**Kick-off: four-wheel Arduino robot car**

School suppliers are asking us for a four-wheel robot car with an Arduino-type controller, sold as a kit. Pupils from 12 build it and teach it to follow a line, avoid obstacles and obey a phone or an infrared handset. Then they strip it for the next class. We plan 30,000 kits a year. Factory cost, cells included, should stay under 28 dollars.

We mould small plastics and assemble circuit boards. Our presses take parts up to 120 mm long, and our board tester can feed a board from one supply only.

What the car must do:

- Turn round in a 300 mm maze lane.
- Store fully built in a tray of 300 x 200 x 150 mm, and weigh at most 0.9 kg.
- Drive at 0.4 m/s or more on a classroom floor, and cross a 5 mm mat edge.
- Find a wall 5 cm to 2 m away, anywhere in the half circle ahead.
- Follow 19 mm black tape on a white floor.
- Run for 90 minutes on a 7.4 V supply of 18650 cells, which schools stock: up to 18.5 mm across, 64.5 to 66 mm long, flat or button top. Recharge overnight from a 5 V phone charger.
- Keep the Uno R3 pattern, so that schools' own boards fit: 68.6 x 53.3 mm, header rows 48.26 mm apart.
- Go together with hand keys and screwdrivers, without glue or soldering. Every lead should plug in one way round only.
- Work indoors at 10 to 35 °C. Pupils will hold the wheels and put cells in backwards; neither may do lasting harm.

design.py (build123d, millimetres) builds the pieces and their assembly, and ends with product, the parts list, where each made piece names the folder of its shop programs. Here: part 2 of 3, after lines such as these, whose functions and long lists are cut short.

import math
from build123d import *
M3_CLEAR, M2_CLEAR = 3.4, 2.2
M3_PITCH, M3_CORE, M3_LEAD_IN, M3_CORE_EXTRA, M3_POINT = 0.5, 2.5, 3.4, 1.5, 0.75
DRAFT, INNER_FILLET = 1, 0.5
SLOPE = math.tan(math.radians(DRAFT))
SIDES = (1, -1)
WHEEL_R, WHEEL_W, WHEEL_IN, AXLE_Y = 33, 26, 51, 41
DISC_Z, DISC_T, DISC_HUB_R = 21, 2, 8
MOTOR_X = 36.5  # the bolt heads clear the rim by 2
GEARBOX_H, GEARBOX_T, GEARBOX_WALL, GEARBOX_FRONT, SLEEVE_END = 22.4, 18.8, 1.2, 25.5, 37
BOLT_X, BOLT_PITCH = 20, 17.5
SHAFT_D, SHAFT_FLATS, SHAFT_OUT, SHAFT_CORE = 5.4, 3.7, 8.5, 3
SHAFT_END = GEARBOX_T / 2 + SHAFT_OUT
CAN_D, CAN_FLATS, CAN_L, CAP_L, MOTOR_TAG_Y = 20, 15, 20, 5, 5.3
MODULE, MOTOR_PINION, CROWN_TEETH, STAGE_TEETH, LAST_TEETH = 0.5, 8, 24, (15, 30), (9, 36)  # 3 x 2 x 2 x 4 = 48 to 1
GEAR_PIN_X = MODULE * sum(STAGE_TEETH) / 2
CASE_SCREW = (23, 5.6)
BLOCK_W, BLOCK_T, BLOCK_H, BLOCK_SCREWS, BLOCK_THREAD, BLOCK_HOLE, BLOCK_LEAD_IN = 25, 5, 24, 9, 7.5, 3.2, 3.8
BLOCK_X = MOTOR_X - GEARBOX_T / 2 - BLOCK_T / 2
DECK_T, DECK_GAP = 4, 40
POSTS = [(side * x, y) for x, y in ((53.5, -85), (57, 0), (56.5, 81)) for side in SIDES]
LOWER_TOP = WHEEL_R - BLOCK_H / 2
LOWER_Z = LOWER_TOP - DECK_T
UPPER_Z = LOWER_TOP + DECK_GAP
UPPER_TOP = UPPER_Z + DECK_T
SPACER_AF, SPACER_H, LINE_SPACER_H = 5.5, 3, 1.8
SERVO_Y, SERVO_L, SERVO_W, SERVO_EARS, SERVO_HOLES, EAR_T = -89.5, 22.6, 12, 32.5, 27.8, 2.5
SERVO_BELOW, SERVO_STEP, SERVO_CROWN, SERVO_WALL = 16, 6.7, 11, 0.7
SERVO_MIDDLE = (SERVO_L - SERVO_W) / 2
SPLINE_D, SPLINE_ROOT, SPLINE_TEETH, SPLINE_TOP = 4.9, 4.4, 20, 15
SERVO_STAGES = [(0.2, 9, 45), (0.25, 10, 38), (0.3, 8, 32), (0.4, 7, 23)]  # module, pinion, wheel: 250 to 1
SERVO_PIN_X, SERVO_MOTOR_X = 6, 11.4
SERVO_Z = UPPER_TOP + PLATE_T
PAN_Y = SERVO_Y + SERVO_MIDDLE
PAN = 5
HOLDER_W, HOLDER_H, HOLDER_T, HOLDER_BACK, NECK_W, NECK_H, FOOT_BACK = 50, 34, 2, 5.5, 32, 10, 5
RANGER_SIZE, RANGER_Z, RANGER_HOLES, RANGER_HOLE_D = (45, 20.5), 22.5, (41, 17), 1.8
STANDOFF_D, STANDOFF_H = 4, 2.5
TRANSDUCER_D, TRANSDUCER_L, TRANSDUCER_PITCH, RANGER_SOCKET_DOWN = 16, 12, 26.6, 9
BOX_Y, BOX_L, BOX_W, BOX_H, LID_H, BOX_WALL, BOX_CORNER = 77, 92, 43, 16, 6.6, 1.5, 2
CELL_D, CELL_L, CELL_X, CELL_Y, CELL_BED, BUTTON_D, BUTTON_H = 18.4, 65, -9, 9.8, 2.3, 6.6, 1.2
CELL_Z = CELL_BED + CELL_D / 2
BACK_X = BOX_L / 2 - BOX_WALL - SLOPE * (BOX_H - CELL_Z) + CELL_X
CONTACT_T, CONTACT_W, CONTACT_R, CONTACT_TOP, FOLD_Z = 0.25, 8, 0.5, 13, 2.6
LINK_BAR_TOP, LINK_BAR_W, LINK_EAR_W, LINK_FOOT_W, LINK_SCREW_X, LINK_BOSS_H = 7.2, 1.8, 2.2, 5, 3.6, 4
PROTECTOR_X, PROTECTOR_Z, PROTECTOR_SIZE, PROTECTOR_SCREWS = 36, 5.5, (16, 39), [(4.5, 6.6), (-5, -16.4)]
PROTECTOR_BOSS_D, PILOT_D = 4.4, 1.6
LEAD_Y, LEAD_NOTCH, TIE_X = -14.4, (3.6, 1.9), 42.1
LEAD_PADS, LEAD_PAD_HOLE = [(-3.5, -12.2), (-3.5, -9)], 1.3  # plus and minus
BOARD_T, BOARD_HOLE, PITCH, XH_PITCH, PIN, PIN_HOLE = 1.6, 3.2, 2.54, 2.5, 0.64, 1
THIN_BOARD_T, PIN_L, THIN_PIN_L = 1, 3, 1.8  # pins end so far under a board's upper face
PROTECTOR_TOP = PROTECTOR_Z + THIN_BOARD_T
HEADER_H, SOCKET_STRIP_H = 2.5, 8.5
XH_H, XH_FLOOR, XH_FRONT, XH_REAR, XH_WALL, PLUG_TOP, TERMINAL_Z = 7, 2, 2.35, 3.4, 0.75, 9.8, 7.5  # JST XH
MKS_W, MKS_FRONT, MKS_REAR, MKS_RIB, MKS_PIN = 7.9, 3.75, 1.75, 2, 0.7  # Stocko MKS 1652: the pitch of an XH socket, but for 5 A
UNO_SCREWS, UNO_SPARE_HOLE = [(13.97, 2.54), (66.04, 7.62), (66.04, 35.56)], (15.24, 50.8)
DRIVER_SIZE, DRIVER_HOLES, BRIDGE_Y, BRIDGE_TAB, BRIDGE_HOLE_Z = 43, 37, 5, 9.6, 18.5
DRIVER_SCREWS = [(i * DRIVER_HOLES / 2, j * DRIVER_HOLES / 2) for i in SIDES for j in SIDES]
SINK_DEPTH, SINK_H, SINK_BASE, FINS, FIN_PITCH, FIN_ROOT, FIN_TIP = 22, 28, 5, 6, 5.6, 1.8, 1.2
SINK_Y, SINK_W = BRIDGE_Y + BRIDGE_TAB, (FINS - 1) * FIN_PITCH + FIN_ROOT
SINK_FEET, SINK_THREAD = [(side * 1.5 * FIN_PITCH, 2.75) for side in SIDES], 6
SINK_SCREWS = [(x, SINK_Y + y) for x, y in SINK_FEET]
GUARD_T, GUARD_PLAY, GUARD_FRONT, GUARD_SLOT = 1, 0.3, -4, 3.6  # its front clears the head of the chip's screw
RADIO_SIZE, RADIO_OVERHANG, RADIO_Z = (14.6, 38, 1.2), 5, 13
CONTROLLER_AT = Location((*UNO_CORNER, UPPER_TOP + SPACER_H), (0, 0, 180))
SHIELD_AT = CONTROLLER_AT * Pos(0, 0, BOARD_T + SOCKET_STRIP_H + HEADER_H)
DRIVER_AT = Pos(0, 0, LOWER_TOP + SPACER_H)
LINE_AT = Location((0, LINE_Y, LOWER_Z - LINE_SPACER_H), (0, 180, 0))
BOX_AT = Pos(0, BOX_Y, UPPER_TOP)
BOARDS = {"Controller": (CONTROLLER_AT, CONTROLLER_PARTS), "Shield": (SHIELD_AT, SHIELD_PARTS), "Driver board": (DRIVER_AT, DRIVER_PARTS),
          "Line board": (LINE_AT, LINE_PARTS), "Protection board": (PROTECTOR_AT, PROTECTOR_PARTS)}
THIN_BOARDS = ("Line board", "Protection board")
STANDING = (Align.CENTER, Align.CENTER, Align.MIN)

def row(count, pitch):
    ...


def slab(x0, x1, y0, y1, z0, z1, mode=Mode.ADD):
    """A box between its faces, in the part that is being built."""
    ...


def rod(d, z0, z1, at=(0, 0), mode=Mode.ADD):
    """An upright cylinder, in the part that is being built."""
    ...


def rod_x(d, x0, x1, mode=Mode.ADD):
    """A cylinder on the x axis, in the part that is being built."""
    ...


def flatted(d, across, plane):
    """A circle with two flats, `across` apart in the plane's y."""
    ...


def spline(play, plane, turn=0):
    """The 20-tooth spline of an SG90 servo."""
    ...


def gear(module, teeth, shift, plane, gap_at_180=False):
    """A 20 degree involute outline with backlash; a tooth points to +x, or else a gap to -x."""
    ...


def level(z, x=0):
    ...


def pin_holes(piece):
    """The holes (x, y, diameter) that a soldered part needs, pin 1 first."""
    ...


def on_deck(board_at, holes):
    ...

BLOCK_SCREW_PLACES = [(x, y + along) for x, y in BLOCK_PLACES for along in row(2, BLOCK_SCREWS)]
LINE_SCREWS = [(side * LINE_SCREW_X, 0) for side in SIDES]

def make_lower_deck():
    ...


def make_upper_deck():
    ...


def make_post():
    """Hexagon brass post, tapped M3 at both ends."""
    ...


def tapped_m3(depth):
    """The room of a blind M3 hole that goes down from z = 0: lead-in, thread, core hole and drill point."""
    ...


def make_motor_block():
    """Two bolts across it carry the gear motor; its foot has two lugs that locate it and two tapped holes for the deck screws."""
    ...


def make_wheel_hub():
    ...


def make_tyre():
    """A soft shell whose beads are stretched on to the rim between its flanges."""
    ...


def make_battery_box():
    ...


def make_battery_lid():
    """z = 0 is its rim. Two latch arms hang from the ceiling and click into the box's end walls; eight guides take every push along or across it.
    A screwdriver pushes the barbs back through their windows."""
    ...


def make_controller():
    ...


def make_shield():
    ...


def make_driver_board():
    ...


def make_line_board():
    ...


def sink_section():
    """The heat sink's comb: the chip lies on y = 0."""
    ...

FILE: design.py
def make_heat_sink():
    """It stands on the driver board, held by two screws from below; the fins overhang the board's edge, so that air rises through them."""
    with BuildPart() as sink:
        with BuildSketch():
            Polygon(*sink_section(), align=None)
        extrude(amount=SINK_H)
        with Locations(Location((0, 0, BRIDGE_HOLE_Z), (90, 0, 0))):  # M3, for the tab of a Multiwatt 15 case
            CounterSinkHole(1.5, M3_LEAD_IN / 2, SINK_BASE + 1, counter_sink_angle=90)
        with Locations(*[Location((x, y, 0), (180, 0, 0)) for x, y in SINK_FEET], *[Pos(x, y, SINK_H) for x, y in SINK_FEET]):  # board below, guard above
            add(tapped_m3(SINK_THREAD), mode=Mode.SUBTRACT)
    return sink.part


def make_sink_guard():
    """It lies on the heat sink's top, in the sink's frame, and keeps fingers off the sink and the chip's tab; its slots face the gaps between the fins."""
    skirt, length = GUARD_PLAY + SLOPE * SINK_H, SINK_DEPTH - GUARD_FRONT
    with BuildPart() as guard:
        for wall, height, mode in ((GUARD_T, SINK_H + GUARD_T, Mode.ADD), (0, SINK_H, Mode.SUBTRACT)):
            with BuildSketch():
                with Locations((0, (SINK_DEPTH + GUARD_FRONT) / 2)):
                    RectangleRounded(SINK_W + 2 * (skirt + wall), length + 2 * (skirt + wall), 1 + wall)
            extrude(amount=height, taper=DRAFT, mode=mode)
        slab(-SINK_W, SINK_W, 2 * GUARD_FRONT, GUARD_FRONT + 0.5, -1, 15, Mode.SUBTRACT)  # room for the chip's body
        slab(-SINK_W, SINK_W, 2 * GUARD_FRONT, 7.5, -1, 4, Mode.SUBTRACT)  # room for the heads of the board screws
        with BuildSketch(level(SINK_H)):
            with Locations((0, 13.5)), GridLocations(FIN_PITCH, 0, FINS - 1, 1):
                RectangleRounded(GUARD_SLOT, 15, 1)
        extrude(amount=GUARD_T, mode=Mode.SUBTRACT)
        with BuildSketch(Plane.XZ.offset(-SINK_DEPTH)):
            with Locations((0, SINK_H / 2)), GridLocations(FIN_PITCH, 0, FINS - 1, 1):
                RectangleRounded(GUARD_SLOT, 20, 1)
        extrude(amount=-3, mode=Mode.SUBTRACT)
        with Locations(*SINK_FEET):
            Hole(M3_CLEAR / 2)
    return guard.part


# ---------------------------------------------------------------- bought parts on the boards: z = 0 is the board's face
def pins(piece, top, side=PIN, below=PIN_L):
    """Square pins through the board and up to `top`, in the part that is being built."""
    with Locations(*[(x, y, -below) for x, y, _ in pin_holes(piece)]):
        Box(side, side, top + below, align=STANDING)


def xh_shroud(ways):
    """JST XH shroud with its pins inside and two key slots."""
    half = (ways - 1) * XH_PITCH / 2
    with BuildPart() as shroud:
        slab(-half - 2.45, half + 2.45, -XH_REAR, XH_FRONT, 0, XH_H)
        with BuildSketch(level(XH_FLOOR)):
            with Locations((0, (XH_FRONT - XH_REAR) / 2)):
                Rectangle(2 * (half + 2.45 - XH_WALL), XH_FRONT + XH_REAR - 2 * XH_WALL)
            with Locations((0, XH_FRONT)), GridLocations(2 * half, 0, 2, 1):
                Rectangle(1.2, 2 * XH_WALL + 0.2)
            with GridLocations(XH_PITCH, 0, ways, 1):
                Rectangle(PIN, PIN, mode=Mode.SUBTRACT)
        extrude(amount=XH_H, mode=Mode.SUBTRACT)
    return shroud.part


def make_socket(ways):
    shroud = xh_shroud(ways)
    with BuildPart() as socket:
        add(shroud)
        pins(f"Socket {ways}", XH_FLOOR)
    return socket.part


SIDE_ENTRY = Location((0, -2.2, XH_REAR), (90, 0, 0))


def make_side_socket(ways):
    shroud = xh_shroud(ways)
    with BuildPart() as socket:
        add(SIDE_ENTRY * shroud)
        pins(f"Side socket {ways}", XH_REAR + PIN / 2, below=THIN_PIN_L)
        for x in row(ways, XH_PITCH):
            slab(x - PIN / 2, x + PIN / 2, -2.2, 0, XH_REAR - PIN / 2, XH_REAR + PIN / 2)
    return socket.part


def make_plug(ways, top=PLUG_TOP):
    """JST XHP housing with its crimp contacts, which grip the pins; drawn as it sits in its socket."""
    half = (ways - 1) * XH_PITCH / 2
    with BuildPart() as plug:
        slab(-half - 1.6, half + 1.6, XH_WALL - XH_REAR + 0.1, XH_FRONT - XH_WALL - 0.1, XH_FLOOR, top)
        chamfer(plug.edges().group_by(Axis.Z)[0], 0.3)
        slab(-half - 2.4, half + 2.4, -XH_REAR, 0, PLUG_TOP - 0.8, PLUG_TOP)
        for x in (-half, half):
            slab(x - 0.45, x + 0.45, 1, XH_FRONT - 0.1, XH_FLOOR + 1, XH_H + 1)
        with BuildSketch(level(XH_FLOOR)):
            with GridLocations(XH_PITCH, 0, ways, 1):
                Rectangle(PIN - 0.02, PIN - 0.02)
        extrude(amount=XH_H - XH_FLOOR + 0.2, mode=Mode.SUBTRACT)
        if top == PLUG_TOP:
            with BuildSketch(level(TERMINAL_Z)):
                with GridLocations(XH_PITCH, 0, ways, 1):
                    Rectangle(1.9, 1.9)
            extrude(amount=top, mode=Mode.SUBTRACT)
    return plug.part


def make_power_socket():
    """Stocko MKS 1652 shroud with two ribs behind it; its height and key slots are those of the XH sockets"""
    with BuildPart() as socket:
        with BuildSketch() as outline:
            with Locations((0, (MKS_FRONT - MKS_REAR - MKS_RIB) / 2)):
                RectangleRounded(MKS_W, MKS_FRONT + MKS_REAR + MKS_RIB, 0.5)
            with Locations((0, -MKS_REAR - MKS_RIB / 2)):
                Rectangle(MKS_W - 2 * MKS_RIB, MKS_RIB, mode=Mode.SUBTRACT)
        extrude(amount=XH_H)
        with BuildSketch(level(XH_FLOOR)):
            offset(outline.sketch, -XH_WALL, kind=Kind.INTERSECTION)
            with Locations((0, MKS_FRONT)), GridLocations(XH_PITCH, 0, 2, 1):
                Rectangle(1.2, 2 * XH_WALL + 0.2)
        extrude(amount=XH_H, mode=Mode.SUBTRACT)
        pins("Power socket", XH_H, MKS_PIN)
    return socket.part


def make_power_plug():
    """Stocko MKH housing with its crimp contacts, which grip the pins, two keys and a flange to pull it by; drawn as it sits in its socket."""
    half, wall = MKS_W / 2, XH_WALL + 0.1
    with BuildPart() as plug:
        slab(wall - half, half - wall, wall - MKS_REAR, MKS_FRONT - wall, XH_FLOOR, PLUG_TOP)
        chamfer(plug.edges().group_by(Axis.Z)[0], 0.3)
        slab(-half, half, -MKS_REAR, MKS_FRONT - wall, PLUG_TOP - 0.8, PLUG_TOP)
        for x in row(2, XH_PITCH):
            slab(x - 0.45, x + 0.45, 1, MKS_FRONT - 0.1, XH_FLOOR + 1, XH_H + 1)
        with BuildSketch(level(XH_FLOOR)):
            with GridLocations(XH_PITCH, 0, 2, 1):
                Rectangle(MKS_PIN - 0.02, MKS_PIN - 0.02)
        extrude(amount=XH_H - XH_FLOOR + 0.2, mode=Mode.SUBTRACT)
        with BuildSketch(level(TERMINAL_Z)):
            with GridLocations(XH_PITCH, 0, 2, 1):
                Rectangle(1.9, 1.9)
        extrude(amount=PLUG_TOP, mode=Mode.SUBTRACT)
    return plug.part


def make_header(ways):
    with BuildPart() as header:
        with BuildSketch():
            with GridLocations(PITCH, 0, ways, 1):
                Rectangle(PITCH, PITCH - 0.1)
            with Locations(*[(x, y) for x in row(ways + 1, PITCH) for y in row(2, PITCH - 0.1)]):
                Rectangle(0.6, 0.6, rotation=45, mode=Mode.SUBTRACT)
        extrude(amount=HEADER_H)
        pins(f"Header {ways}", HEADER_H + 6)
    return header.part


def make_programming_header():
    """AVR ISP header, 2 x 3 pins."""
    with BuildPart() as header:
        slab(-PITCH, PITCH, -1.5 * PITCH, 1.5 * PITCH, 0, HEADER_H)
        chamfer(header.edges().filter_by(Axis.Z), 0.4)
        pins("Programming header", HEADER_H + 6)
    return header.part


def make_socket_strip(ways):
    with BuildPart() as strip:
        slab(-ways * PITCH / 2, ways * PITCH / 2, -1.25, 1.25, 0, SOCKET_STRIP_H)
        pins(f"Socket strip {ways}", 1)
        with BuildSketch(level(SOCKET_STRIP_H)):
            with GridLocations(PITCH, 0, ways, 1):
                Rectangle(PIN - 0.02, PIN - 0.02)
        extrude(amount=-6.5, mode=Mode.SUBTRACT)
    return strip.part


def make_solder_pin():
    """Headed pin that passes through the protection board and the charging board."""
    with BuildPart() as pin:
        rod(PIN_HOLE + 0.4, 0, 0.4)
        rod(PIN_HOLE - 0.1, -THIN_BOARD_T - THIN_PIN_L, 0)
        chamfer(pin.edges().sort_by(Axis.Z)[0], 0.2)
    return pin.part


def make_usb_socket():
    """USB type B; the mouth looks to +x."""
    with BuildPart() as socket:
        slab(-1.5, 15, -6, 6, 0, 10.9)
        with BuildSketch(Plane.YZ.offset(15)):
            Polygon((-4.2, 1.6), (4.2, 1.6), (4.2, 7.9), (2.7, 9.4), (-2.7, 9.4), (-4.2, 7.9), align=None)
            with Locations((0, 5.4)):
                Rectangle(5.6, 3.2, mode=Mode.SUBTRACT)
        extrude(amount=-9, mode=Mode.SUBTRACT)
        pins("USB socket", 1, 0.6)
    return socket.part


def make_power_jack():
    """5.5 x 2.1 barrel jack; the mouth looks to -y."""
    with BuildPart() as jack:
        slab(-5, 5, -12, 1, 0, 9)
        with BuildSketch(Plane.XZ.offset(12)):
            with Locations((0, 5)):
                Circle(3.1)
                Circle(1, mode=Mode.SUBTRACT)
        extrude(amount=-9, mode=Mode.SUBTRACT)
        pins("Power jack", 1, 1)
    return jack.part


def make_processor():
    """DIP 28."""
    with BuildPart() as chip:
        slab(-17.5, 17.5, -3.6, 3.6, 0, 3.8)
        pins("Processor", 2, 0.5)
        rod(2, 3.2, 3.8, (-17.5, 0), Mode.SUBTRACT)
    return chip.part


def make_bridge_chip():
    """Multiwatt 15, upright; its tab lies toward +y."""
    with BuildPart() as chip:
        slab(-10, 10, BRIDGE_TAB - 4.5, BRIDGE_TAB, 4, 14.7)
        slab(-10, 10, BRIDGE_TAB - 1.6, BRIDGE_TAB, 14.7, 21.5)
        chamfer(chip.edges().filter_by(Axis.Y).group_by(Axis.Z)[-1], 2.5)
        with BuildSketch(Plane.XZ):
            with Locations((0, BRIDGE_HOLE_Z)):
                Circle(1.85)
        extrude(amount=-BRIDGE_TAB, mode=Mode.SUBTRACT)
        pins("Bridge chip", 3, 0.6)
        for legs, y in ((8, 0), (7, 2 * PITCH)):  # the legs step forward in two rows
            with Locations((0, y, 2.5)), GridLocations(PITCH, 0, legs, 1):
                Box(0.6, BRIDGE_TAB - 2.4 - y, 0.5, align=(Align.CENTER, Align.MIN, Align.MIN))
        with Locations((0, BRIDGE_TAB - 2.65, 2.5)), GridLocations(PITCH / 2, 0, 15, 1):
            Box(0.6, 0.5, 1.5, align=STANDING)
    return chip.part


def make_reflex_sensor():
    with BuildPart() as sensor:
        slab(-5.1, 5.1, -2.9, 2.9, 0, 5.2)
        slab(-0.5, 0.5, -2.9, 2.9, 5.2, 7)
        for x in row(2, 4.6):
            rod(2.9, 5.2, 6.6, (x, 0))
        pins("Reflex sensor", 1, 0.5, THIN_PIN_L)
    return sensor.part


def make_infrared_receiver():
    with BuildPart() as receiver:
        slab(-3.3, 3.3, -1.5, 1.5, 0, 7.5)
        with Locations((0, -1.3, 4.5)):
            Sphere(2.1, rotation=(90, 0, 0))
        pins("Infrared receiver", 1, 0.5)
    return receiver.part


def make_radio_board():
    """It lies level on top of its plug and reaches toward -y of the shield."""
    width, length, thick = RADIO_SIZE
    with BuildPart() as board:
        slab(-width / 2, width / 2, RADIO_OVERHANG - length, RADIO_OVERHANG, RADIO_Z, RADIO_Z + thick)
        slab(-6.5, 6.5, RADIO_OVERHANG - length + 1, -4, RADIO_Z + thick, RADIO_Z + thick + 1.6)
        for x in row(4, XH_PITCH):
            rod(1.5, RADIO_Z + thick, RADIO_Z + thick + 1, (x, 0))
    return board.part


def make_radio_sleeve():
    width, length, thick = RADIO_SIZE
    with BuildPart() as sleeve:
        with BuildSketch(Plane.XZ.offset(-RADIO_OVERHANG)):
            with Locations((0, RADIO_Z + (thick + 1.6) / 2)):
                RectangleRounded(width + 1, thick + 2.6, 1)
                Rectangle(width, thick + 1.6, mode=Mode.SUBTRACT)
        extrude(amount=length + 1)
        slab(-6, 6, -XH_REAR, XH_FRONT, RADIO_Z - 1, RADIO_Z, Mode.SUBTRACT)  # round the plug
    return sleeve.part


# ---------------------------------------------------------------- the bought gear motor, inside
def gearbox_half(side):
    """The outer (1) or inner (-1) half of the case, with the sleeve that holds the can."""
    half, nose, inner = GEARBOX_T / 2, GEARBOX_H / 2, GEARBOX_T / 2 - GEARBOX_WALL
    with BuildPart() as case:
        with BuildSketch() as outline:
            with Locations((-nose, 0)):
                Rectangle(nose + GEARBOX_FRONT, GEARBOX_H, align=(Align.MIN, Align.CENTER))
            fillet(outline.vertices().group_by(Axis.X)[0], 4)
        extrude(amount=side * half)
        with BuildSketch():
            offset(outline.sketch, -GEARBOX_WALL)
            with Locations(*[(x, way * y) for x, y in ((BOLT_X, BOLT_PITCH / 2), CASE_SCREW) for way in SIDES]):
                Circle(2.5, mode=Mode.SUBTRACT)
        extrude(amount=side * inner, mode=Mode.SUBTRACT)
        with BuildSketch(Plane.YZ.offset(GEARBOX_FRONT)):
            add(flatted(GEARBOX_H - 0.1, CAN_FLATS + 2.2, Plane.XY))
            add(flatted(CAN_D, CAN_FLATS, Plane.XY), mode=Mode.SUBTRACT)
            with Locations((0, -side * nose / 2)):
                Rectangle(2 * nose, nose, mode=Mode.SUBTRACT)
        extrude(amount=SLEEVE_END - GEARBOX_FRONT)
        rod_x(6, GEARBOX_FRONT - 2, GEARBOX_FRONT, Mode.SUBTRACT)
        slab(30, 32, -1.5, 1.5, side * (CAN_FLATS / 2 + 1), side * half)  # the hook for the strap
        rod(4, side * inner, side * (half + 2 * (side > 0)), (GEAR_PIN_X, 0))
        rod(2, 0, side * (half - 0.4), (GEAR_PIN_X, 0), Mode.SUBTRACT)
        rod(SHAFT_D + 0.1, 0, side * half, mode=Mode.SUBTRACT)  # plain bearing
        for way in SIDES:
            rod(3.1, 0, side * half, (BOLT_X, way * BOLT_PITCH / 2), Mode.SUBTRACT)
            rod(2, -6, half, (CASE_SCREW[0], way * CASE_SCREW[1]), Mode.SUBTRACT)
            rod(4, half - 1.8, half, (CASE_SCREW[0], way * CASE_SCREW[1]), Mode.SUBTRACT)
        if side < 0:
            slab(-nose - 5, -nose, -2.5, 2.5, -2.5, 0)
            rod(2.8, -2.5, 0, (-nose - 2.6, 0), Mode.SUBTRACT)
    return case.part


def make_gearbox_case():
    return gearbox_half(-1)


def make_gearbox_cover():
    return gearbox_half(1)


def make_gearbox_screw():
    with BuildPart() as screw:
        rod(2, -12, 0)
        rod(3.6, 0, 1.5)
        slab(-1.2, 1.2, -0.25, 0.25, 0.7, 1.5, Mode.SUBTRACT)
        slab(-0.25, 0.25, -1.2, 1.2, 0.7, 1.5, Mode.SUBTRACT)
    return screw.part


def make_gear_pin():
    with BuildPart() as pin:
        rod(2, 0.4 - GEARBOX_T / 2, GEARBOX_T / 2 - 0.4, (GEAR_PIN_X, 0))
    return pin.part


def make_motor_can():
    """Size 130 shell, its two magnets and front bush as one piece"""
    with BuildPart() as can:
        extrude(flatted(CAN_D, CAN_FLATS, Plane.YZ.offset(GEARBOX_FRONT)), CAN_L)
        rod_x(6, GEARBOX_FRONT - 1.6, GEARBOX_FRONT)
        rod_x(13.6, GEARBOX_FRONT + 0.8, GEARBOX_FRONT + CAN_L, Mode.SUBTRACT)
        rod_x(2.06, GEARBOX_FRONT - 2, GEARBOX_FRONT + 1, Mode.SUBTRACT)
    return can.part


def make_motor_cap():
    """Brush cap with the rear bush and two solder tags, which face inboard; without its brushes"""
    start = GEARBOX_FRONT + CAN_L
    with BuildPart() as cap:
        extrude(flatted(CAN_D, CAN_FLATS, Plane.YZ.offset(start)), CAP_L)
        fillet(cap.edges().group_by(Axis.X)[-1], 1.5)
        rod_x(10, start + CAP_L, start + CAP_L + 2)
        rod_x(8, start, start + CAP_L - 1, Mode.SUBTRACT)
        rod_x(2.06, start, start + CAP_L + 2, Mode.SUBTRACT)
        for way in SIDES:
            slab(start + 0.6, start + 2.6, way * MOTOR_TAG_Y - 0.8, way * MOTOR_TAG_Y + 0.8, -CAN_FLATS / 2 - 1.2, -CAN_FLATS / 2)
    return cap.part


def make_motor_strap():
    end, outer = GEARBOX_FRONT + CAN_L + CAP_L, GEARBOX_T / 2
    with BuildPart() as strap:
        slab(28.5, end + 0.8, -3.8, 3.8, -outer, outer)
        fillet(strap.edges().filter_by(Axis.Y).group_by(Axis.X)[-1], 1.5)
        rod_x(13, end, end + 0.8)
        slab(28, end, -4, 4, 0.8 - outer, outer - 0.8, Mode.SUBTRACT)
        slab(30, 32, -1.5, 1.5, -outer, outer, Mode.SUBTRACT)
        rod_x(10, end, end + 1, Mode.SUBTRACT)
    return strap.part


def make_motor_rotor():
    """Shaft, three wound poles and commutator as one piece"""
    start = GEARBOX_FRONT + CAN_L
    with BuildPart() as rotor:
        rod_x(2, GEARBOX_FRONT - 9.5, start + CAP_L + 2.5)
        with BuildSketch(Plane.YZ.offset(GEARBOX_FRONT + 4)):
            Circle(6.5)
            with PolarLocations(5.5, 3):
                Rectangle(4, 1.5, mode=Mode.SUBTRACT)
        extrude(amount=12)
        rod_x(4, GEARBOX_FRONT + 0.9, start + CAP_L - 1.1)
    return rotor.part


def make_motor_pinion():
    with BuildPart() as pinion:
        extrude(gear(MODULE, MOTOR_PINION, 0.1, Plane((GEARBOX_FRONT - 9.5, 0, 0), x_dir=(0, 0, -1), z_dir=(1, 0, 0))), 4.3, dir=(1, 0, 0))
        rod_x(2, 0, GEARBOX_FRONT, Mode.SUBTRACT)
    return pinion.part


def make_crown_gear():
    pitch_r, pitch_z = MODULE * CROWN_TEETH / 2, -MODULE * MOTOR_PINION / 2
    with BuildPart() as crown:
        rod(2 * pitch_r + 2.4, pitch_z - 1.9, pitch_z - 0.7)
        rod(4, GEARBOX_WALL - GEARBOX_T / 2 + 0.1, pitch_z - 1.9)
        with BuildSketch(Plane.YZ.offset(pitch_r - 0.4)):
            Polygon((-0.5, pitch_z - 0.7), (0.5, pitch_z - 0.7), (0.24, pitch_z), (0.06, pitch_z + 0.45), (-0.06, pitch_z + 0.45), (-0.24, pitch_z), align=None)
        tooth = extrude(amount=1.3, mode=Mode.PRIVATE)
        with PolarLocations(0, CROWN_TEETH, 180 / CROWN_TEETH):
            add(tooth)
        extrude(gear(MODULE, STAGE_TEETH[0], 0.2, level(pitch_z - 0.7), True), 3.7, dir=(0, 0, 1))
        rod(2.06, -10, 10, mode=Mode.SUBTRACT)
    return crown.part


def make_second_gear():
    """It turns freely on the core of the output shaft."""
    with BuildPart() as wheel:
        extrude(gear(MODULE, STAGE_TEETH[1], -0.2, level(-1.2)), 2.1, dir=(0, 0, 1))
        extrude(gear(MODULE, STAGE_TEETH[0], 0.2, level(0.9)), 4.1, dir=(0, 0, 1))
        rod(SHAFT_CORE + 0.06, -10, 10, mode=Mode.SUBTRACT)
    return wheel.part


def make_third_gear():
    with BuildPart() as wheel:
        rod(4, 1.1, 2.8)
        extrude(gear(MODULE, STAGE_TEETH[1], -0.2, level(2.8), True), 2, dir=(0, 0, 1))
        extrude(gear(MODULE, LAST_TEETH[0], 0.45, level(4.8), True), 3.3, dir=(0, 0, 1))
        rod(2.06, -10, 10, mode=Mode.SUBTRACT)
    return wheel.part


def make_output_shaft():
    """Output gear, the thin core and both flatted shaft ends as one acetal piece"""
    inner = GEARBOX_T / 2 - GEARBOX_WALL - 0.1
    with BuildPart() as shaft:
        with BuildSketch(Plane.XZ):
            end = [(3.5, inner), (SHAFT_D / 2, inner), (SHAFT_D / 2, SHAFT_END - 0.3), (SHAFT_D / 2 - 0.3, SHAFT_END), (0, SHAFT_END)]
            Polygon(*[(r, -z) for r, z in reversed(end)], (3.5, -1.3), (SHAFT_CORE / 2, -1.3), (SHAFT_CORE / 2, 5.1), (3.5, 5.1), *end, align=None)
        revolve(axis=Axis.Z)
        for side in SIDES:
            for way in SIDES:
                slab(-SHAFT_D, SHAFT_D, way * SHAFT_FLATS / 2, way * SHAFT_D, side * (GEARBOX_T / 2 + 0.6), side * SHAFT_END, Mode.SUBTRACT)
        extrude(gear(MODULE, LAST_TEETH[1], -0.45, level(5.1)), 2.7, dir=(0, 0, 1))
        rod(PILOT_D, SHAFT_END - 9, SHAFT_END, mode=Mode.SUBTRACT)
    return shaft.part


# ---------------------------------------------------------------- the bought servo, inside
SERVO_ENDS = (-SERVO_W / 2, SERVO_L - SERVO_W / 2)


def make_servo_case():
    (rear, front), half, wall = SERVO_ENDS, SERVO_W / 2, SERVO_WALL
    with BuildPart() as case:
        slab(rear, front, -half, half, 1 - SERVO_BELOW, 0)
        slab(rear + wall, front - wall, wall - half, half - wall, -SERVO_BELOW, -1, Mode.SUBTRACT)
        for d, x in ((1.36, 0), (1.2, SERVO_PIN_X), (3, SERVO_MOTOR_X)):
            rod(d, -1, 0, (x, 0), Mode.SUBTRACT)
        slab(rear, rear + wall, -2.2, 2.2, -SERVO_BELOW, 3.2 - SERVO_BELOW, Mode.SUBTRACT)  # way out for the lead
    return case.part


def make_servo_bottom():
    with BuildPart() as bottom:
        slab(*SERVO_ENDS, -SERVO_W / 2, SERVO_W / 2, -SERVO_BELOW, 1 - SERVO_BELOW)
    return bottom.part


def make_servo_top():
    (rear, front), half, wall = SERVO_ENDS, SERVO_W / 2, SERVO_WALL
    with BuildPart() as top:
        slab(SERVO_MIDDLE - SERVO_EARS / 2, SERVO_MIDDLE + SERVO_EARS / 2, -half, half, 0, EAR_T)
        fillet(top.edges().filter_by(Axis.Z), 1)
        slab(rear, front, -half, half, 0, SERVO_STEP)
        rod(SERVO_W - 0.2, SERVO_STEP, SERVO_CROWN)
        rod(5.8, SERVO_STEP, SERVO_CROWN, (SERVO_PIN_X, 0))
        slab(rear + wall, front - wall, wall - half, half - wall, 0, SERVO_STEP - wall, Mode.SUBTRACT)
        rod(SERVO_W - 0.2 - 2 * wall, 0, SERVO_CROWN - 1, mode=Mode.SUBTRACT)
        rod(4.4, 0, SERVO_CROWN - 1, (SERVO_PIN_X, 0), Mode.SUBTRACT)
        rod(1.2, 0, SERVO_CROWN - 0.4, (SERVO_PIN_X, 0), Mode.SUBTRACT)
        rod(SPLINE_D + 0.16, 0, SERVO_CROWN, mode=Mode.SUBTRACT)  # plain bearing
        for x in row(2, SERVO_HOLES):
            rod(M2_CLEAR, 0, EAR_T, (SERVO_MIDDLE + x, 0), Mode.SUBTRACT)
    return top.part


def make_servo_motor():
    with BuildPart() as motor:
        extrude(flatted(10, 8, Plane((SERVO_MOTOR_X, 0, -1), x_dir=(0, 1, 0))), -11.6)
        rod(3, -1, -0.1, (SERVO_MOTOR_X, 0))
        rod(1.06, -12, 0, (SERVO_MOTOR_X, 0), Mode.SUBTRACT)
        rod(6.6, -10.5, -2.5, (SERVO_MOTOR_X, 0), Mode.SUBTRACT)
    return motor.part

def make_servo_rotor():
    module, teeth, _ = SERVO_STAGES[0]
    with BuildPart() as rotor:
        rod(1, -11.9, 0.2, (SERVO_MOTOR_X, 0))
        rod(6.2, -10.4, -2.6, (SERVO_MOTOR_X, 0))
        extrude(gear(module, teeth, 0.4, level(0.1, SERVO_MOTOR_X), True), 1.6, dir=(0, 0, 1))
    return rotor.part


def make_servo_pot():
    with BuildPart() as pot:
        slab(-4.6, 4.6, -4.6, 4.6, -6, -1)
        rod(1.36, -5, -1, mode=Mode.SUBTRACT)
        for y in row(3, 2.5):
            rod(0.6, -12.6, -6, (3, y))
    return pot.part


def make_servo_board():
    with BuildPart() as board:
        slab(0, SERVO_ENDS[1] - 1, -4.8, 4.8, -13.4, -12.6)
        slab(5, 10, -2, 2, -14.6, -13.4)
    return board.part


def make_servo_pin():
    with BuildPart() as pin:
        rod(1.2, -1, SERVO_CROWN - 0.4, (SERVO_PIN_X, 0))
    return pin.part


def make_servo_gear(stage):
    """The wheel of one stage with the pinion of the next; the first and third run on the pin, the second on the output's axis."""
    (module, _, teeth), (next_module, pinion, _) = SERVO_STAGES[stage - 1:stage + 1]
    x = SERVO_PIN_X * (stage % 2)
    foot, low, step, high = {1: (0.05, 0.4, 1.4, 3.1), 2: (0.05, 1.8, 2.9, 5.7), 3: (3.15, 3.8, 5.4, 9.9)}[stage]
    with BuildPart() as wheel:
        rod(2, foot, low, (x, 0))
        extrude(gear(module, teeth, -0.4, level(low, x), stage == 3), step - low, dir=(0, 0, 1))
        extrude(gear(next_module, pinion, 0.4, level(step, x), stage != 2), high - step, dir=(0, 0, 1))
        rod(1.26 if x else 1.36, 0, SERVO_CROWN, (x, 0), Mode.SUBTRACT)
    return wheel.part


def make_servo_output():
    """Output gear with the spline above and the potentiometer's shaft below."""
    module, _, teeth = SERVO_STAGES[-1]
    with BuildPart() as output:
        rod(1.3, -4.9, 5.8)
        extrude(gear(module, teeth, -0.4, level(5.8)), 3.7, dir=(0, 0, 1))
        rod(6.5, 9.5, SERVO_CROWN - 1.05)
        rod(SPLINE_D + 0.1, 9.5, SERVO_CROWN + 0.5)
        extrude(spline(0, level(SERVO_CROWN), PAN + 90), SPLINE_TOP - SERVO_CROWN)
        rod(PILOT_D, SPLINE_TOP - 5, SPLINE_TOP, mode=Mode.SUBTRACT)
    return output.part


# ---------------------------------------------------------------- standard parts
def make_cap_screw(length):
    """ISO 4762 M3."""
    with BuildPart() as screw:
        rod(5.5, 0, 3)
        chamfer(screw.edges().sort_by(Axis.Z)[-1], 0.3)
        rod(3, -length, 0)
        chamfer(screw.edges().sort_by(Axis.Z)[0], 0.35)
        with BuildSketch(level(3)):
            RegularPolygon(1.25, 6, major_radius=False)
        extrude(amount=-1.65, mode=Mode.SUBTRACT)
    return screw.part


def make_sunk_screw(length):
    """ISO 10642 M3."""
    with BuildPart() as screw:
        with BuildSketch(Plane.XZ):
            Polygon((0, 0), (0, -length), (1.2, -length), (1.5, 0.3 - length), (1.5, -1.86), (3.36, 0), align=None)
        revolve(axis=Axis.Z)
        with BuildSketch():
            RegularPolygon(1, 6, major_radius=False)
        extrude(amount=-1.3, mode=Mode.SUBTRACT)
    return screw.part


def make_pan_screw(d, length, head_d, head_h, point=0.0):
    """ISO 7045, or with a point a tapping screw."""
    with BuildPart() as screw:
        rod(head_d, 0, head_h)
        fillet(screw.edges().sort_by(Axis.Z)[-1], 0.5 * head_h)
        rod(d, point - length, 0)
        if point:
            with Locations((0, 0, -length)):
                Cone(0.2, d / 2, point, align=STANDING)
        for turn in (0, 90):
            with Locations((0, 0, head_h)):
                Box(0.55 * head_d, 0.2 * d, head_h, rotation=(0, 0, turn), mode=Mode.SUBTRACT)
    return screw.part


def make_nut(d, flats, height):
    """ISO 4032."""
    with BuildPart() as nut:
        rod(flats * 1.16, 0, height)
        chamfer(nut.edges().filter_by(GeomType.CIRCLE), flats * 0.085)
        with BuildSketch():
            RegularPolygon(flats / 2, 6, major_radius=False)
            Circle(d / 2, mode=Mode.SUBTRACT)
        extrude(amount=height, mode=Mode.INTERSECT)
    return nut.part


def make_spacer(height):
    """Nylon hexagon with an M3 thread: run on to its screw, it keeps the screw captive and can't be lost itself."""
    return make_nut(3, SPACER_AF, height)


# ---------------------------------------------------------------- places
CORNERS = {"front left": (1, -1), "front right": (-1, -1), "rear left": (1, 1), "rear right": (-1, 1)}
DRIVE_AT = [Location(Plane((sx * MOTOR_X, sy * AXLE_Y, WHEEL_R), x_dir=(0, sy, 0), z_dir=(sx, 0, 0))) for sx, sy in CORNERS.values()]
WHEEL_AT = [at * Pos(0, 0, WHEEL_IN - MOTOR_X) for at in DRIVE_AT]
BLOCK_AT = [Location((sx * BLOCK_X, sy * (AXLE_Y + BOLT_X), LOWER_TOP), (0, 0, sx * 90)) for sx, sy in CORNERS.values()]
SERVO_AT = Location((0, PAN_Y, SERVO_Z), (0, 0, -90))
HEAD_AT = Location((0, PAN_Y, SERVO_Z + SPLINE_TOP), (0, 0, PAN))
RANGER_AT = HEAD_AT * Location((0, -HOLDER_BACK - HOLDER_T - STANDOFF_H, RANGER_Z), (90, 0, 0))
RANGER_SOCKET_AT = RANGER_AT * Location((0, -RANGER_SOCKET_DOWN, 0), (0, 180, 0))
RANGER_SCREWS = [(x, y) for x in row(2, RANGER_HOLES[0]) for y in row(2, RANGER_HOLES[1])]
LINK_AT = BOX_AT * Pos(CELL_X - BACK_X, 0, CELL_Z)
SINK_AT = DRIVER_AT * Pos(0, SINK_Y, BOARD_T)
FLIP = Rot(180, 0, 0)
# The decks' faces at the screws of the driver board and the controller, and at those of the line board
BOARD_SCREWS_AT = [Pos(*at, LOWER_TOP) for at in DRIVER_SCREWS] + [Pos(*at, UPPER_TOP) for at in on_deck(CONTROLLER_AT, UNO_SCREWS)]
LINE_SCREWS_AT = [Pos(*at, LOWER_TOP) for at in on_deck(LINE_AT, LINE_SCREWS)]
# The sockets that take a lead's plug
PLUGGED = [*[("Driver board", ref) for ref in ("J1", "J2", "J3", "J4", "J5", "J6")], ("Line board", "J1"),
           *[("Shield", ref) for ref in ("J5", "J6", "J7", "J8", "J9", "J11")], ("Protection board", "J3")]


def part_at(board, ref):
    """Where a soldered part stands; the stacking headers hang under the shield."""
    board_at, parts = BOARDS[board]
    piece, x, y, turn = parts[ref]
    return board_at * Location((x, y, 0), (0, 0, turn)) * (FLIP if piece.startswith("Stacking") else Pos(0, 0, THIN_BOARD_T if board in THIN_BOARDS else BOARD_T))


def plug_at(board, ref):
    return part_at(board, ref) * (SIDE_ENTRY if board == "Line board" else Pos())


def plug_of(board, ref):
    socket = BOARDS[board][1][ref][0]
    return "Power plug" if socket == "Power socket" else f"Plug {socket.split()[-1]}"


def soldered(piece):
    return [(board, ref) for board, (_, parts) in BOARDS.items() for ref in parts if parts[ref][0] == piece]


def plugged(piece):
    return [place for place in PLUGGED if plug_of(*place) == piece]


def fitted(piece, shape):
    return [part_at(*place) * shape for place in soldered(piece)]


def seated(piece, shape):
    return [plug_at(*place) * shape for place in plugged(piece)]


def at_each(places, shape):
    return [place * shape for place in places]


# ---------------------------------------------------------------- wiring
POWER_WIRE_D, WIRE_D, THIN_WIRE_D = 1.7, 1.3, 1  # 0.75, 0.33 and 0.14 mm2
BLACK, RED = "black plastic", "#c4261d plastic"
ACROSS_X, ACROSS_Y = Vector(1, 0, 0), Vector(0, 1, 0)


def out_of(at, body="chassis", terminal=TERMINAL_Z, top=PLUG_TOP, pitch=XH_PITCH):
    """Two stations of a lead that leaves a plug: at its terminals, and just outside."""
    frame = Plane(at)
    return [(body, frame.origin + frame.z_dir * height, frame.x_dir * pitch, frame.z_dir) for height in (terminal, top + 1)]


def into(*plug, **sizes):
    return [(body, point, across, -way) for body, point, across, way in reversed(out_of(*plug, **sizes))]


def via(across, *points, body="chassis", d=WIRE_D):
    """Stations at which the wires lie side by side."""
    return [(body, Vector(point), Vector(across).normalized() * (d + 0.05), None) for point in points]


def at_end(point, way, across=(0, 0, 0)):
    return [("chassis", Vector(point), Vector(across), Vector(way))]


def lead(finishes, *runs, d=WIRE_D):
    """One cable for each wire of a lead."""
    stations = [station for run in runs for station in run]
    wires = [{"d": d, "finish": finish, "through": []} for finish in finishes]
    for k, (body, point, across, way) in enumerate(stations):
        if way is None:
            way = ((point - stations[k - 1][1]).normalized() + (stations[k + 1][1] - point).normalized()).normalized()
            across = (across - way * across.dot(way)).normalized() * across.length
        for wire, place in zip(wires, row(len(finishes), 1)):
            wire["through"].append([body, [round(v, 2) for v in point + across * place], [round(v, 3) for v in way]])
    return wires


def motor_lead(ref, sx, sy):
    tags = (sx * (MOTOR_X - CAN_FLATS / 2 - 1.2), sy * (AXLE_Y + GEARBOX_FRONT + CAN_L + 1.6), WHEEL_R)
    plug = plug_at("Driver board", ref)
    up = -sx * sy
    return lead([RED, BLACK], out_of(plug), via((0, -sx, -up), (sx * 20, sy * 9, 45)),
                via((0, 0, -up), (sx * 22, sy * 24, 47), (sx * 20, sy * 40, 42), (sx * 14, sy * 54, 35), (sx * 13, sy * 66, 33), (sx * 16, sy * 80, WHEEL_R)),
                at_end(tags, (sx, 0, 0), (0, 0, -up * 2 * MOTOR_TAG_Y)))


def in_box(x, y, z):
    return x, BOX_Y + y, UPPER_TOP + z


def wiring():
    thin, thick = dict(d=THIN_WIRE_D), dict(d=POWER_WIRE_D)
    power_plug = dict(pitch=-XH_PITCH)  # the red wire goes to pin 2
    ear_x, ear_y = CELL_X - BACK_X + CONTACT_T + THIN_WIRE_D / 2, CELL_Y - (CONTACT_W + LINK_EAR_W) / 2
    tap = plug_at("Protection board", "J3") * Pos(-XH_PITCH / 2, 0, TERMINAL_Z)
    (pad_x, plus_y), (_, minus_y) = LEAD_PADS
    notch_z, pair = BOX_H - LEAD_NOTCH[1] / 2, (0, POWER_WIRE_D + 0.05, 0)
    return [
        # The tap between the cells: soldered to the link's ear before that goes in, it lies in the valley and plugs into the protection board
        *lead(["white plastic"], at_end(in_box(ear_x, ear_y, CELL_Z), (0, 0, 1)), at_end(in_box(ear_x, ear_y, CONTACT_TOP + 1.8), (0, 0, 1)),
              at_end(in_box(-39.3, 2.2, 19.8), (1, -0.6, 0)), via(ACROSS_Y, in_box(-30, 0, 19), in_box(0, 0, 19), in_box(20, 0, 19.5)),
              at_end(in_box(28.6, 2.6, 20.3), (1, 0.33, 0)), at_end(in_box(31.9, 3.7, 18.9), (1, 0.33, -1.05)), at_end(tap.position + (0, 0, 1.6), (0, 0, -1)), at_end(tap.position, (0, 0, -1)), **thin),
        # Protection board to shield
        *lead([RED, BLACK], at_end(in_box(PROTECTOR_X + pad_x, (plus_y + minus_y) / 2, PROTECTOR_TOP), (0, 0, 1), (0, minus_y - plus_y, 0)),
              at_end(in_box(34.9, -12.3, 12.7), (1, -0.6, 1.1), (0, 2.3, 0)), at_end(in_box(TIE_X - 1.3, LEAD_Y, notch_z), (1, 0, 0), pair),
              at_end(in_box(BOX_L / 2 + 0.5, LEAD_Y, notch_z), (1, 0, 0), pair),
              via((1, 0.5, 0), (55, 54.5, 78.5), **thick), via(ACROSS_X, (52, 32, 78), (53, 15, 80), **thick), via((1, -0.8, 0.2), (50, 3, 86), **thick),
              via((0, -1, -0.3), (39, -0.5, 93.5), **thick), via((0, -1, -1.3), (26, 4, 99), **thick), into(plug_at("Shield", "J5"), **power_plug), **thick),
        # Shield to driver: power, and the six inputs
        *lead([RED, BLACK], out_of(plug_at("Driver board", "J1"), **power_plug),
              via(ACROSS_X, (9.6, -24, 45), (9, -39, 45), (7.5, -52, 46), (4, -61, 56), (4, -61.5, 65), (10, -59.5, 77), (14.5, -53, 90), (15.5, -46, 100), (12.5, -37, 105),
                  (4, -27, 105.5), (-4, -19, 101.5), **thick), into(plug_at("Shield", "J6"), **power_plug), **thick),
        *lead([BLACK] * 6, out_of(plug_at("Driver board", "J2")),
              via(-ACROSS_X, (-3.5, -25, 47), (1, -43, 51), (3.5, -54, 58), (3.6, -55.5, 66), (5.5, -55, 78), (7, -51, 94), (4, -43, 107), (-3, -34, 112),
                  (-13, -24, 111), (-20, -17, 103.5)), into(plug_at("Shield", "J7"))),
        # Line sensors to shield
        *lead([BLACK, BLACK, BLACK, BLACK, RED], out_of(plug_at("Line board", "J1")),
              via(ACROSS_X, (0, -67, 11.5), (-1, -58, 19.5), (-3.5, -56, 38), (-4.4, -55, 57), (-4.4, -55, 66), (-2.5, -53, 82), (-3, -46, 96), (-6.5, -37, 104), (-9, -28.5, 102.5)),
              into(plug_at("Shield", "J8"))),
        # Ranger to shield, in a wide loop that lets the head pan
        *lead([BLACK] * 4, out_of(RANGER_SOCKET_AT, "head"), via(-ACROSS_X, (1.5, -73, 96.5), body="head"),
              via((-1, 1, -0.3), (17, -57.5, 100)), via((-1, 0.3, -0.6), (28, -51, 110)), via((-1, 0, -1), (31, -39, 117)), via((-0.7, -0.7, -0.7), (26, -25, 121.5)),
              via((-0.4, -1, -0.3), (14, -15, 124), (2, -8, 118), (-4.5, -3.5, 104)), into(plug_at("Shield", "J9"))),
        # Servo to shield: signal, 5 V, ground
        *lead(["#e8821e plastic", RED, "#5a3320 plastic"],
              at_end((0, PAN_Y - 1.5, SERVO_Z - 13.9), (0, 1, 0), (1.1, 0, 0)), at_end((0, PAN_Y + 8, SERVO_Z - 13.9), (0, 1, 0), (1.1, 0, 0)),
              via(ACROSS_X, (-2, -65, 57), (-3, -61, 65), **thin), via((1, 0, 1), (-8, -58, 75), **thin),
              via((0, 0.5, 1), (-18, -53, 79), (-31, -49, 81), **thin), via((1, 0.3, 0.6), (-41, -43, 88), **thin), via((1, 0, -0.4), (-44, -33, 98), **thin),
              via((0.3, 0.4, -1), (-38, -27.5, 107), **thin), into(plug_at("Shield", "J11")), **thin),
        # Driver to the four motors
        *[wire for ref, corner in zip(("J3", "J4", "J5", "J6"), CORNERS.values()) for wire in motor_lead(ref, *corner)],
    ]


# ---------------------------------------------------------------- names of copies, and the order of assembly
UP, DOWN = [0, 0, 1], [0, 0, -1]
GEAR_MOTOR = {  # piece: finish, material, grams
    "Gearbox case": ("#e9c716 plastic", "ABS", 2.9), "Gearbox cover": ("#e9c716 plastic", "ABS", 2.9), "Gearbox screw": ("zinc steel", "mild steel S235", 0.4),
    "Gear pin": ("steel", "steel C45", 0.4), "Motor can": ("zinc steel", "steel DC01", 11), "Motor cap": ("#e6e3d8 plastic", "PA6", 1.4),
    "Motor strap": ("clear", "PVC", 0.4), "Motor rotor": ("copper", "copper", 6), "Motor pinion": ("white plastic", "acetal (POM)", 0.1),
    "Crown gear": ("white plastic", "acetal (POM)", 0.6), "Second gear": ("white plastic", "acetal (POM)", 0.7),
    "Third gear": ("white plastic", "acetal (POM)", 0.6), "Output shaft": ("white plastic", "acetal (POM)", 2.2),
}
SERVO = {
    "Servo case": ("#1f3fa8 plastic", "ABS", 0.9), "Servo bottom": ("#1f3fa8 plastic", "ABS", 0.3), "Servo top": ("#1f3fa8 plastic", "ABS", 0.9),
    "Servo motor": ("zinc steel", "steel DC01", 3), "Servo rotor": ("copper", "copper", 1.4), "Servo potentiometer": ("#7fd08a plastic", "PA6", 0.9),
    "Servo board": ("#17643a plastic", "FR4", 0.6), "Servo pin": ("steel", "steel C45", 0.1), "Servo first gear": ("white plastic", "acetal (POM)", 0.1),
    "Servo second gear": ("white plastic", "acetal (POM)", 0.1), "Servo third gear": ("white plastic", "acetal (POM)", 0.2),
    "Servo output": ("white plastic", "acetal (POM)", 0.5),
}
RANGER = {
    "Ranger board": ("#141c38 plastic", "FR4", 3.4), "Transducer": ("aluminium", "aluminium 5052-H32", 1.9), "Transducer mesh": ("#2a2a26 plastic", "PA6", 0.2),
    "Ranger crystal": ("chrome", "steel DC01", 0.5), "Ranger socket": ("white plastic", "PA6", 0.4),
}
RADIO = {"Radio plug": ("white plastic", "PA6", 0.6), "Radio board": ("#33508f plastic", "FR4", 2.6), "Radio sleeve": ("#aebcc4 plastic", "PVC", 0.6)}
SWITCH = {"Switch body": ("zinc steel", "steel DC01", 1.8), "Switch lever": (BLACK, "acetal (POM)", 0.2)}


def unit(name, parts):
    return {piece: {"bought": name, "finish": finish, "material": material, "grams": grams} for piece, (finish, material, grams) in parts.items()}


def bought(name, finish, grams, material="PA6"):
    return {"bought": name, "finish": finish, "material": material, "grams": grams}


def made(piece, material, finish, **more):
    return {piece: {"folder": piece.lower().replace(" ", "_"), "material": material, "finish": finish, **more}}


def copies(piece, first, last=None):
    return [f"{piece}-{k}" for k in range(first, (last or first) + 1)]


def part_copy(board, ref):
    piece = BOARDS[board][1][ref][0]
    return f"{piece}-{soldered(piece).index((board, ref)) + 1}"


def plug_copy(board, ref):
    piece = plug_of(board, ref)
    return f"{piece}-{plugged(piece).index((board, ref)) + 1}"


def put(names, way=None, travel=20):
    names = [names] if isinstance(names, str) else names
    return {"put": names, "from": [round(v, 4) for v in way], "travel": travel} if way else {"put": names}


def z_of(at, sign=1):
    return list(Plane(at).z_dir * sign)


def board_group(board, *more, ready=None):
    """A board with its soldered parts; `ready` names those that come with something on them."""
    parts = [put((ready or {}).get(ref, part_copy(board, ref)), z_of(part_at(board, ref)), 12) for ref in BOARDS[board][1]]
    return {"group": board.lower(), "steps": [put(f"{board}-1"), *parts, *more]}


def captive_screws(first, last):
    """The screws pass through the board and the spacers are run on below it: the screws' tips then guide it into the deck."""
    return put(copies("Board screw", first, last), UP, 30), put(copies("Spacer", first, last), DOWN, 15)


def drive_group(k):
    """A gear motor bolted to its block."""
    motor = [f"{piece}-{k}" for piece in GEAR_MOTOR if piece != "Gearbox screw"] + copies("Gearbox screw", 2 * k - 1, 2 * k)
    outward, inward = z_of(DRIVE_AT[k - 1]), z_of(DRIVE_AT[k - 1], -1)
    return {"group": f"drive {k}", "steps": [put(f"Motor block-{k}"), put(motor, outward), put(copies("Motor bolt", 2 * k - 1, 2 * k), outward, 35),
                                             put(copies("Motor nut", 2 * k - 1, 2 * k), inward, 10)]}


def wheel_steps(k):
    outward = z_of(DRIVE_AT[k - 1])
    return [{"group": f"wheel {k}", "steps": [put(f"Wheel hub-{k}"), put(f"Tyre-{k}", outward, 30)]}, put(f"@wheel {k}", outward, 30), put(f"Wheel screw-{k}", outward, 30)]


def plug_steps(board):
    return [put(plug_copy(*place), z_of(plug_at(*place)), 10) for place in PLUGGED if place[0] == board]


def assembly_order():
    ahead, behind = z_of(RANGER_AT), z_of(RANGER_AT, -1)
    ranger = ["Ranger board-1", "Ranger crystal-1", "Ranger socket-1", *copies("Transducer", 1, 2), *copies("Transducer mesh", 1, 2)]
    return [
        *[drive_group(k) for k in range(1, 5)],
        {"group": "bridge", "steps": [put("Heat sink-1"), put("Bridge chip-1", [0, -1, 0]), put("Sink screw-1", [0, -1, 0], 8)]},
        board_group("Driver board", put(copies("Sink screw", 2, 3), DOWN, 8), *captive_screws(1, 4),
                    put("Sink guard-1", UP, 40), put(copies("Sink screw", 4, 5), UP, 15), ready={"U1": "@bridge"}),
        board_group("Line board"), board_group("Controller", *captive_screws(5, 7)), board_group("Shield"),
        board_group("Protection board", put("Charging board-1", DOWN, 8), {"put": ["Lead tie-1"], "in_place": "tied"}, ready={"SW1": [f"{piece}-1" for piece in SWITCH]}),
        {"group": "servo", "steps": [put("Servo plate-1"), put([f"{piece}-1" for piece in SERVO], UP), put(copies("Servo screw", 1, 2), DOWN), put(copies("Servo nut", 1, 2), UP, 10)]},
        {"group": "head", "steps": [put("Sensor holder-1"), put(ranger, ahead), put(copies("Ranger screw", 1, 4), ahead), put(copies("Ranger nut", 1, 4), behind, 10)]},
        {"group": "top", "steps": [
            put("Upper deck-1"), put("@controller", UP), put(copies("Board nut", 5, 7), DOWN, 10),
            put("@shield", UP), put("Battery box-1", UP), put(copies("Box screw", 1, 4), UP, 30), put(copies("Box nut", 1, 4), DOWN, 10),
            put("Link contact-1", UP), put("Link screw-1", UP), put("@protection board", UP), put(copies("Charger screw", 1, 2), UP),
            put(copies("Cell", 1, 2), UP), *plug_steps("Protection board"), put("Battery lid-1", UP),
            put("@servo", UP, 25), put(copies("Plate screw", 1, 3), UP), put(copies("Plate nut", 1, 3), DOWN, 10),
            put("@head", UP, 10), put("Holder screw-1", UP, 40)]},
        put("Lower deck-1"), *[put(f"@drive {k}", UP, 30) for k in range(1, 5)], put(copies("Block screw", 1, 8), DOWN),
        put("@driver board", UP, 30), put(copies("Board nut", 1, 4), DOWN, 10), *plug_steps("Driver board"),
        put(copies("Line screw", 1, 2), UP), put(copies("Line spacer", 1, 2), DOWN), put("@line board", DOWN), put(copies("Board nut", 8, 9), DOWN, 10), *plug_steps("Line board"),
        put(copies("Post", 1, 6), UP), put(copies("Post screw", 1, 6), DOWN), put("@top", UP, 30), put(copies("Post screw", 7, 12), UP),
        *plug_steps("Shield"), put("Plug 4-2", behind, 10), put([f"{piece}-1" for piece in RADIO], UP, 10),
        *[step for k in range(1, 5) for step in wheel_steps(k)],
    ]


def gear_trains():
    """Bodies, joints and couples of the four gear motors and the servo, each from its output back to its rotor."""
    bodies, joints, couples = {}, [], []

    def stage(name, members, at, axis, drive, ratio, mate):
        bodies[name] = members
        joints.append({"name": name, "type": "hinge", "on": "chassis", "moves": name, "at": list(at.position), "axis": axis})
        couples.append({"follows": name, "drive": drive, "ratio": ratio, "between": [members[0], mate], "unit": True})

    step, last = -STAGE_TEETH[1] / STAGE_TEETH[0], -LAST_TEETH[1] / LAST_TEETH[0]
    for k, ((corner, (sx, sy)), at) in enumerate(zip(CORNERS.items(), DRIVE_AT), 1):
        pin, axle = at * Pos(GEAR_PIN_X, 0, 0), [1, 0, 0]
        stage(f"{corner} third gear", [f"Third gear-{k}"], pin, axle, f"{corner} wheel", last, f"Output shaft-{k}")
        stage(f"{corner} second gear", [f"Second gear-{k}"], at, axle, f"{corner} third gear", step, f"Third gear-{k}")
        stage(f"{corner} crown gear", [f"Crown gear-{k}"], pin, axle, f"{corner} second gear", step, f"Second gear-{k}")
        stage(f"{corner} rotor", [f"Motor pinion-{k}", f"Motor rotor-{k}"], at * Pos(GEARBOX_FRONT, 0, 0), [0, sy, 0], f"{corner} crown gear", sx * CROWN_TEETH / MOTOR_PINION, f"Crown gear-{k}")
    drive, mate = "pan", "Servo output-1"
    for piece, x, (_, pinion, wheel) in zip(("Servo third gear", "Servo second gear", "Servo first gear", "Servo rotor"), (SERVO_PIN_X, 0, SERVO_PIN_X, SERVO_MOTOR_X), reversed(SERVO_STAGES)):
        stage(piece.lower(), [f"{piece}-1"], SERVO_AT * Pos(x, 0, 0), UP, drive, -wheel / pinion, mate)
        drive, mate = piece.lower(), f"{piece}-1"
    return bodies, joints, couples


if __name__ == "__main__":
    screw_10, nut_m3 = make_cap_screw(10), make_nut(3, 5.5, 2.4)
    header_3, header_4, header_15, socket_4 = make_header(3), make_header(4), make_header(15), make_socket(4)
    bolt_at = [at * Pos(BOLT_X, y, 0) for at in DRIVE_AT for y in row(2, BOLT_PITCH)]
    can_at = [RANGER_AT * Pos(x, 0, BOARD_T) for x in row(2, TRANSDUCER_PITCH)]
    ear_at = [Pos(0, SERVO_Y + y, 0) for y in row(2, SERVO_HOLES)]
    sink_screws_at = [SINK_AT * Location((0, -1.6, BRIDGE_HOLE_Z), (90, 0, 0)), *[DRIVER_AT * Pos(*at) * FLIP for at in SINK_SCREWS],
                      *[SINK_AT * Pos(*at, SINK_H + GUARD_T) for at in SINK_FEET]]
    board_nuts_at = [at * Pos(0, 0, -DECK_T) for at in BOARD_SCREWS_AT] + [at * Pos(0, 0, -DECK_T - LINE_SPACER_H - THIN_BOARD_T) for at in LINE_SCREWS_AT]
    switch_at = part_at("Protection board", "SW1")
    assembly = Compound(children=[
        Pos(0, 0, LOWER_Z) * make_lower_deck(),  # Lower deck-1
        Pos(0, 0, UPPER_Z) * make_upper_deck(),  # Upper deck-1
        *at_each([Pos(*at, LOWER_TOP) for at in POSTS], make_post()),  # Post
        *at_each([Pos(*at, LOWER_Z) * FLIP for at in POSTS] + [Pos(*at, UPPER_TOP) for at in POSTS], screw_10),  # Post screw
        *at_each(BLOCK_AT, make_motor_block()),  # Motor block
        *at_each([Pos(*at, LOWER_Z) * FLIP for at in BLOCK_SCREW_PLACES], screw_10),  # Block screw
        *at_each([at * Pos(0, 0, GEARBOX_T / 2) for at in bolt_at], make_cap_screw(30)),  # Motor bolt
        *at_each([at * Pos(0, 0, -GEARBOX_T / 2 - BLOCK_T) * FLIP for at in bolt_at], nut_m3),  # Motor nut
        *at_each(DRIVE_AT, make_gearbox_case()),  # Gearbox case
        *at_each(DRIVE_AT, make_gearbox_cover()),  # Gearbox cover
        *at_each([at * Pos(CASE_SCREW[0], way * CASE_SCREW[1], GEARBOX_T / 2 - 1.8) for at in DRIVE_AT for way in SIDES], make_gearbox_screw()),  # Gearbox screw
        *at_each(DRIVE_AT, make_gear_pin()),  # Gear pin
        *at_each(DRIVE_AT, make_motor_can()),  # Motor can
        *at_each(DRIVE_AT, make_motor_cap()),  # Motor cap
        *at_each(DRIVE_AT, make_motor_strap()),  # Motor strap
        *at_each(DRIVE_AT, make_motor_rotor()),  # Motor rotor
        *at_each(DRIVE_AT, make_motor_pinion()),  # Motor pinion
        *at_each([at * Pos(GEAR_PIN_X, 0, 0) for at in DRIVE_AT], make_crown_gear()),  # Crown gear
        *at_each(DRIVE_AT, make_second_gear()),  # Second gear
        *at_each([at * Pos(GEAR_PIN_X, 0, 0) for at in DRIVE_AT], make_third_gear()),  # Third gear
        *at_each(DRIVE_AT, make_output_shaft()),  # Output shaft
        *at_each(WHEEL_AT, make_wheel_hub()),  # Wheel hub
        *at_each(WHEEL_AT, make_tyre()),  # Tyre
        *at_each([at * Pos(0, 0, DISC_Z + DISC_T - 1) for at in WHEEL_AT], make_pan_screw(2, 25, 3.8, 1.65, 1.6)),  # Wheel screw
        DRIVER_AT * make_driver_board(),  # Driver board-1
        *fitted("Bridge chip", make_bridge_chip()),  # Bridge chip
        SINK_AT * make_heat_sink(),  # Heat sink-1
        SINK_AT * make_sink_guard(),  # Sink guard-1
        *at_each(sink_screws_at, make_pan_screw(3, 6, 5.6, 2.4)),  # Sink screw
        LINE_AT * make_line_board(),  # Line board-1
        *fitted("Reflex sensor", make_reflex_sensor()),  # Reflex sensor
        *fitted("Side socket 5", make_side_socket(5)),  # Side socket 5
        CONTROLLER_AT * make_controller(),  # Controller-1
        *fitted("Processor", make_processor()),  # Processor
        *fitted("USB socket", make_usb_socket()),  # USB socket
        *fitted("Power jack", make_power_jack()),  # Power jack
        *fitted("Programming header", make_programming_header()),  # Programming header
        *fitted("Socket strip 6", make_socket_strip(6)),  # Socket strip 6
        *fitted("Socket strip 8", make_socket_strip(8)),  # Socket strip 8
        *fitted("Socket strip 10", make_socket_strip(10)),  # Socket strip 10
        SHIELD_AT * make_shield(),  # Shield-1
        *fitted("Stacking header 6", make_header(6)),  # Stacking header 6
        *fitted("Stacking header 8", make_header(8)),  # Stacking header 8
        *fitted("Stacking header 10", make_header(10)),  # Stacking header 10
        *fitted("Socket 3", make_socket(3)),  # Socket 3
        *fitted("Red header 3", header_3),  # Red header 3
        *fitted("Blue header 4", header_4),  # Blue header 4
        *fitted("Black header 4", header_4),  # Black header 4
        *fitted("Red header 4", header_4),  # Red header 4
        *fitted("Yellow header 15", header_15),  # Yellow header 15
        *fitted("Black header 15", header_15),  # Black header 15
        *fitted("Red header 15", header_15),  # Red header 15
        *fitted("Infrared receiver", make_infrared_receiver()),  # Infrared receiver
        *fitted("Socket 2", make_socket(2)),  # Socket 2
        *fitted("Socket 4", socket_4),  # Socket 4
        *fitted("Socket 5", make_socket(5)),  # Socket 5
        *fitted("Socket 6", make_socket(6)),  # Socket 6
        *fitted("Power socket", make_power_socket()),  # Power socket
        *seated("Power plug", make_power_plug()),  # Power plug
        *seated("Plug 2", make_plug(2)),  # Plug 2
        *at_each([plug_at("Shield", "J9"), RANGER_SOCKET_AT], make_plug(4)),  # Plug 4
        *seated("Plug 5", make_plug(5)),  # Plug 5
        *seated("Plug 6", make_plug(6)),  # Plug 6
        *seated("Plug 3", make_plug(3)),  # Plug 3
        part_at("Shield", "J10") * make_plug(4, RADIO_Z),  # Radio plug-1
        part_at("Shield", "J10") * make_radio_board(),  # Radio board-1
        part_at("Shield", "J10") * make_radio_sleeve(),  # Radio sleeve-1
        *at_each([at * Pos(0, 0, SPACER_H + BOARD_T) for at in BOARD_SCREWS_AT], make_cap_screw(14)),  # Board screw
        *at_each(BOARD_SCREWS_AT, make_spacer(SPACER_H)),  # Spacer
        *at_each(LINE_SCREWS_AT, screw_10),  # Line screw
        *at_each([at * Pos(0, 0, -DECK_T) * FLIP for at in LINE_SCREWS_AT], make_spacer(LINE_SPACER_H)),  # Line spacer
        *at_each([at * FLIP for at in board_nuts_at], nut_m3),  # Board nut
        BOX_AT * make_battery_box(),  # Battery box-1
        BOX_AT * Pos(0, 0, BOX_H) * make_battery_lid(),  # Battery lid-1
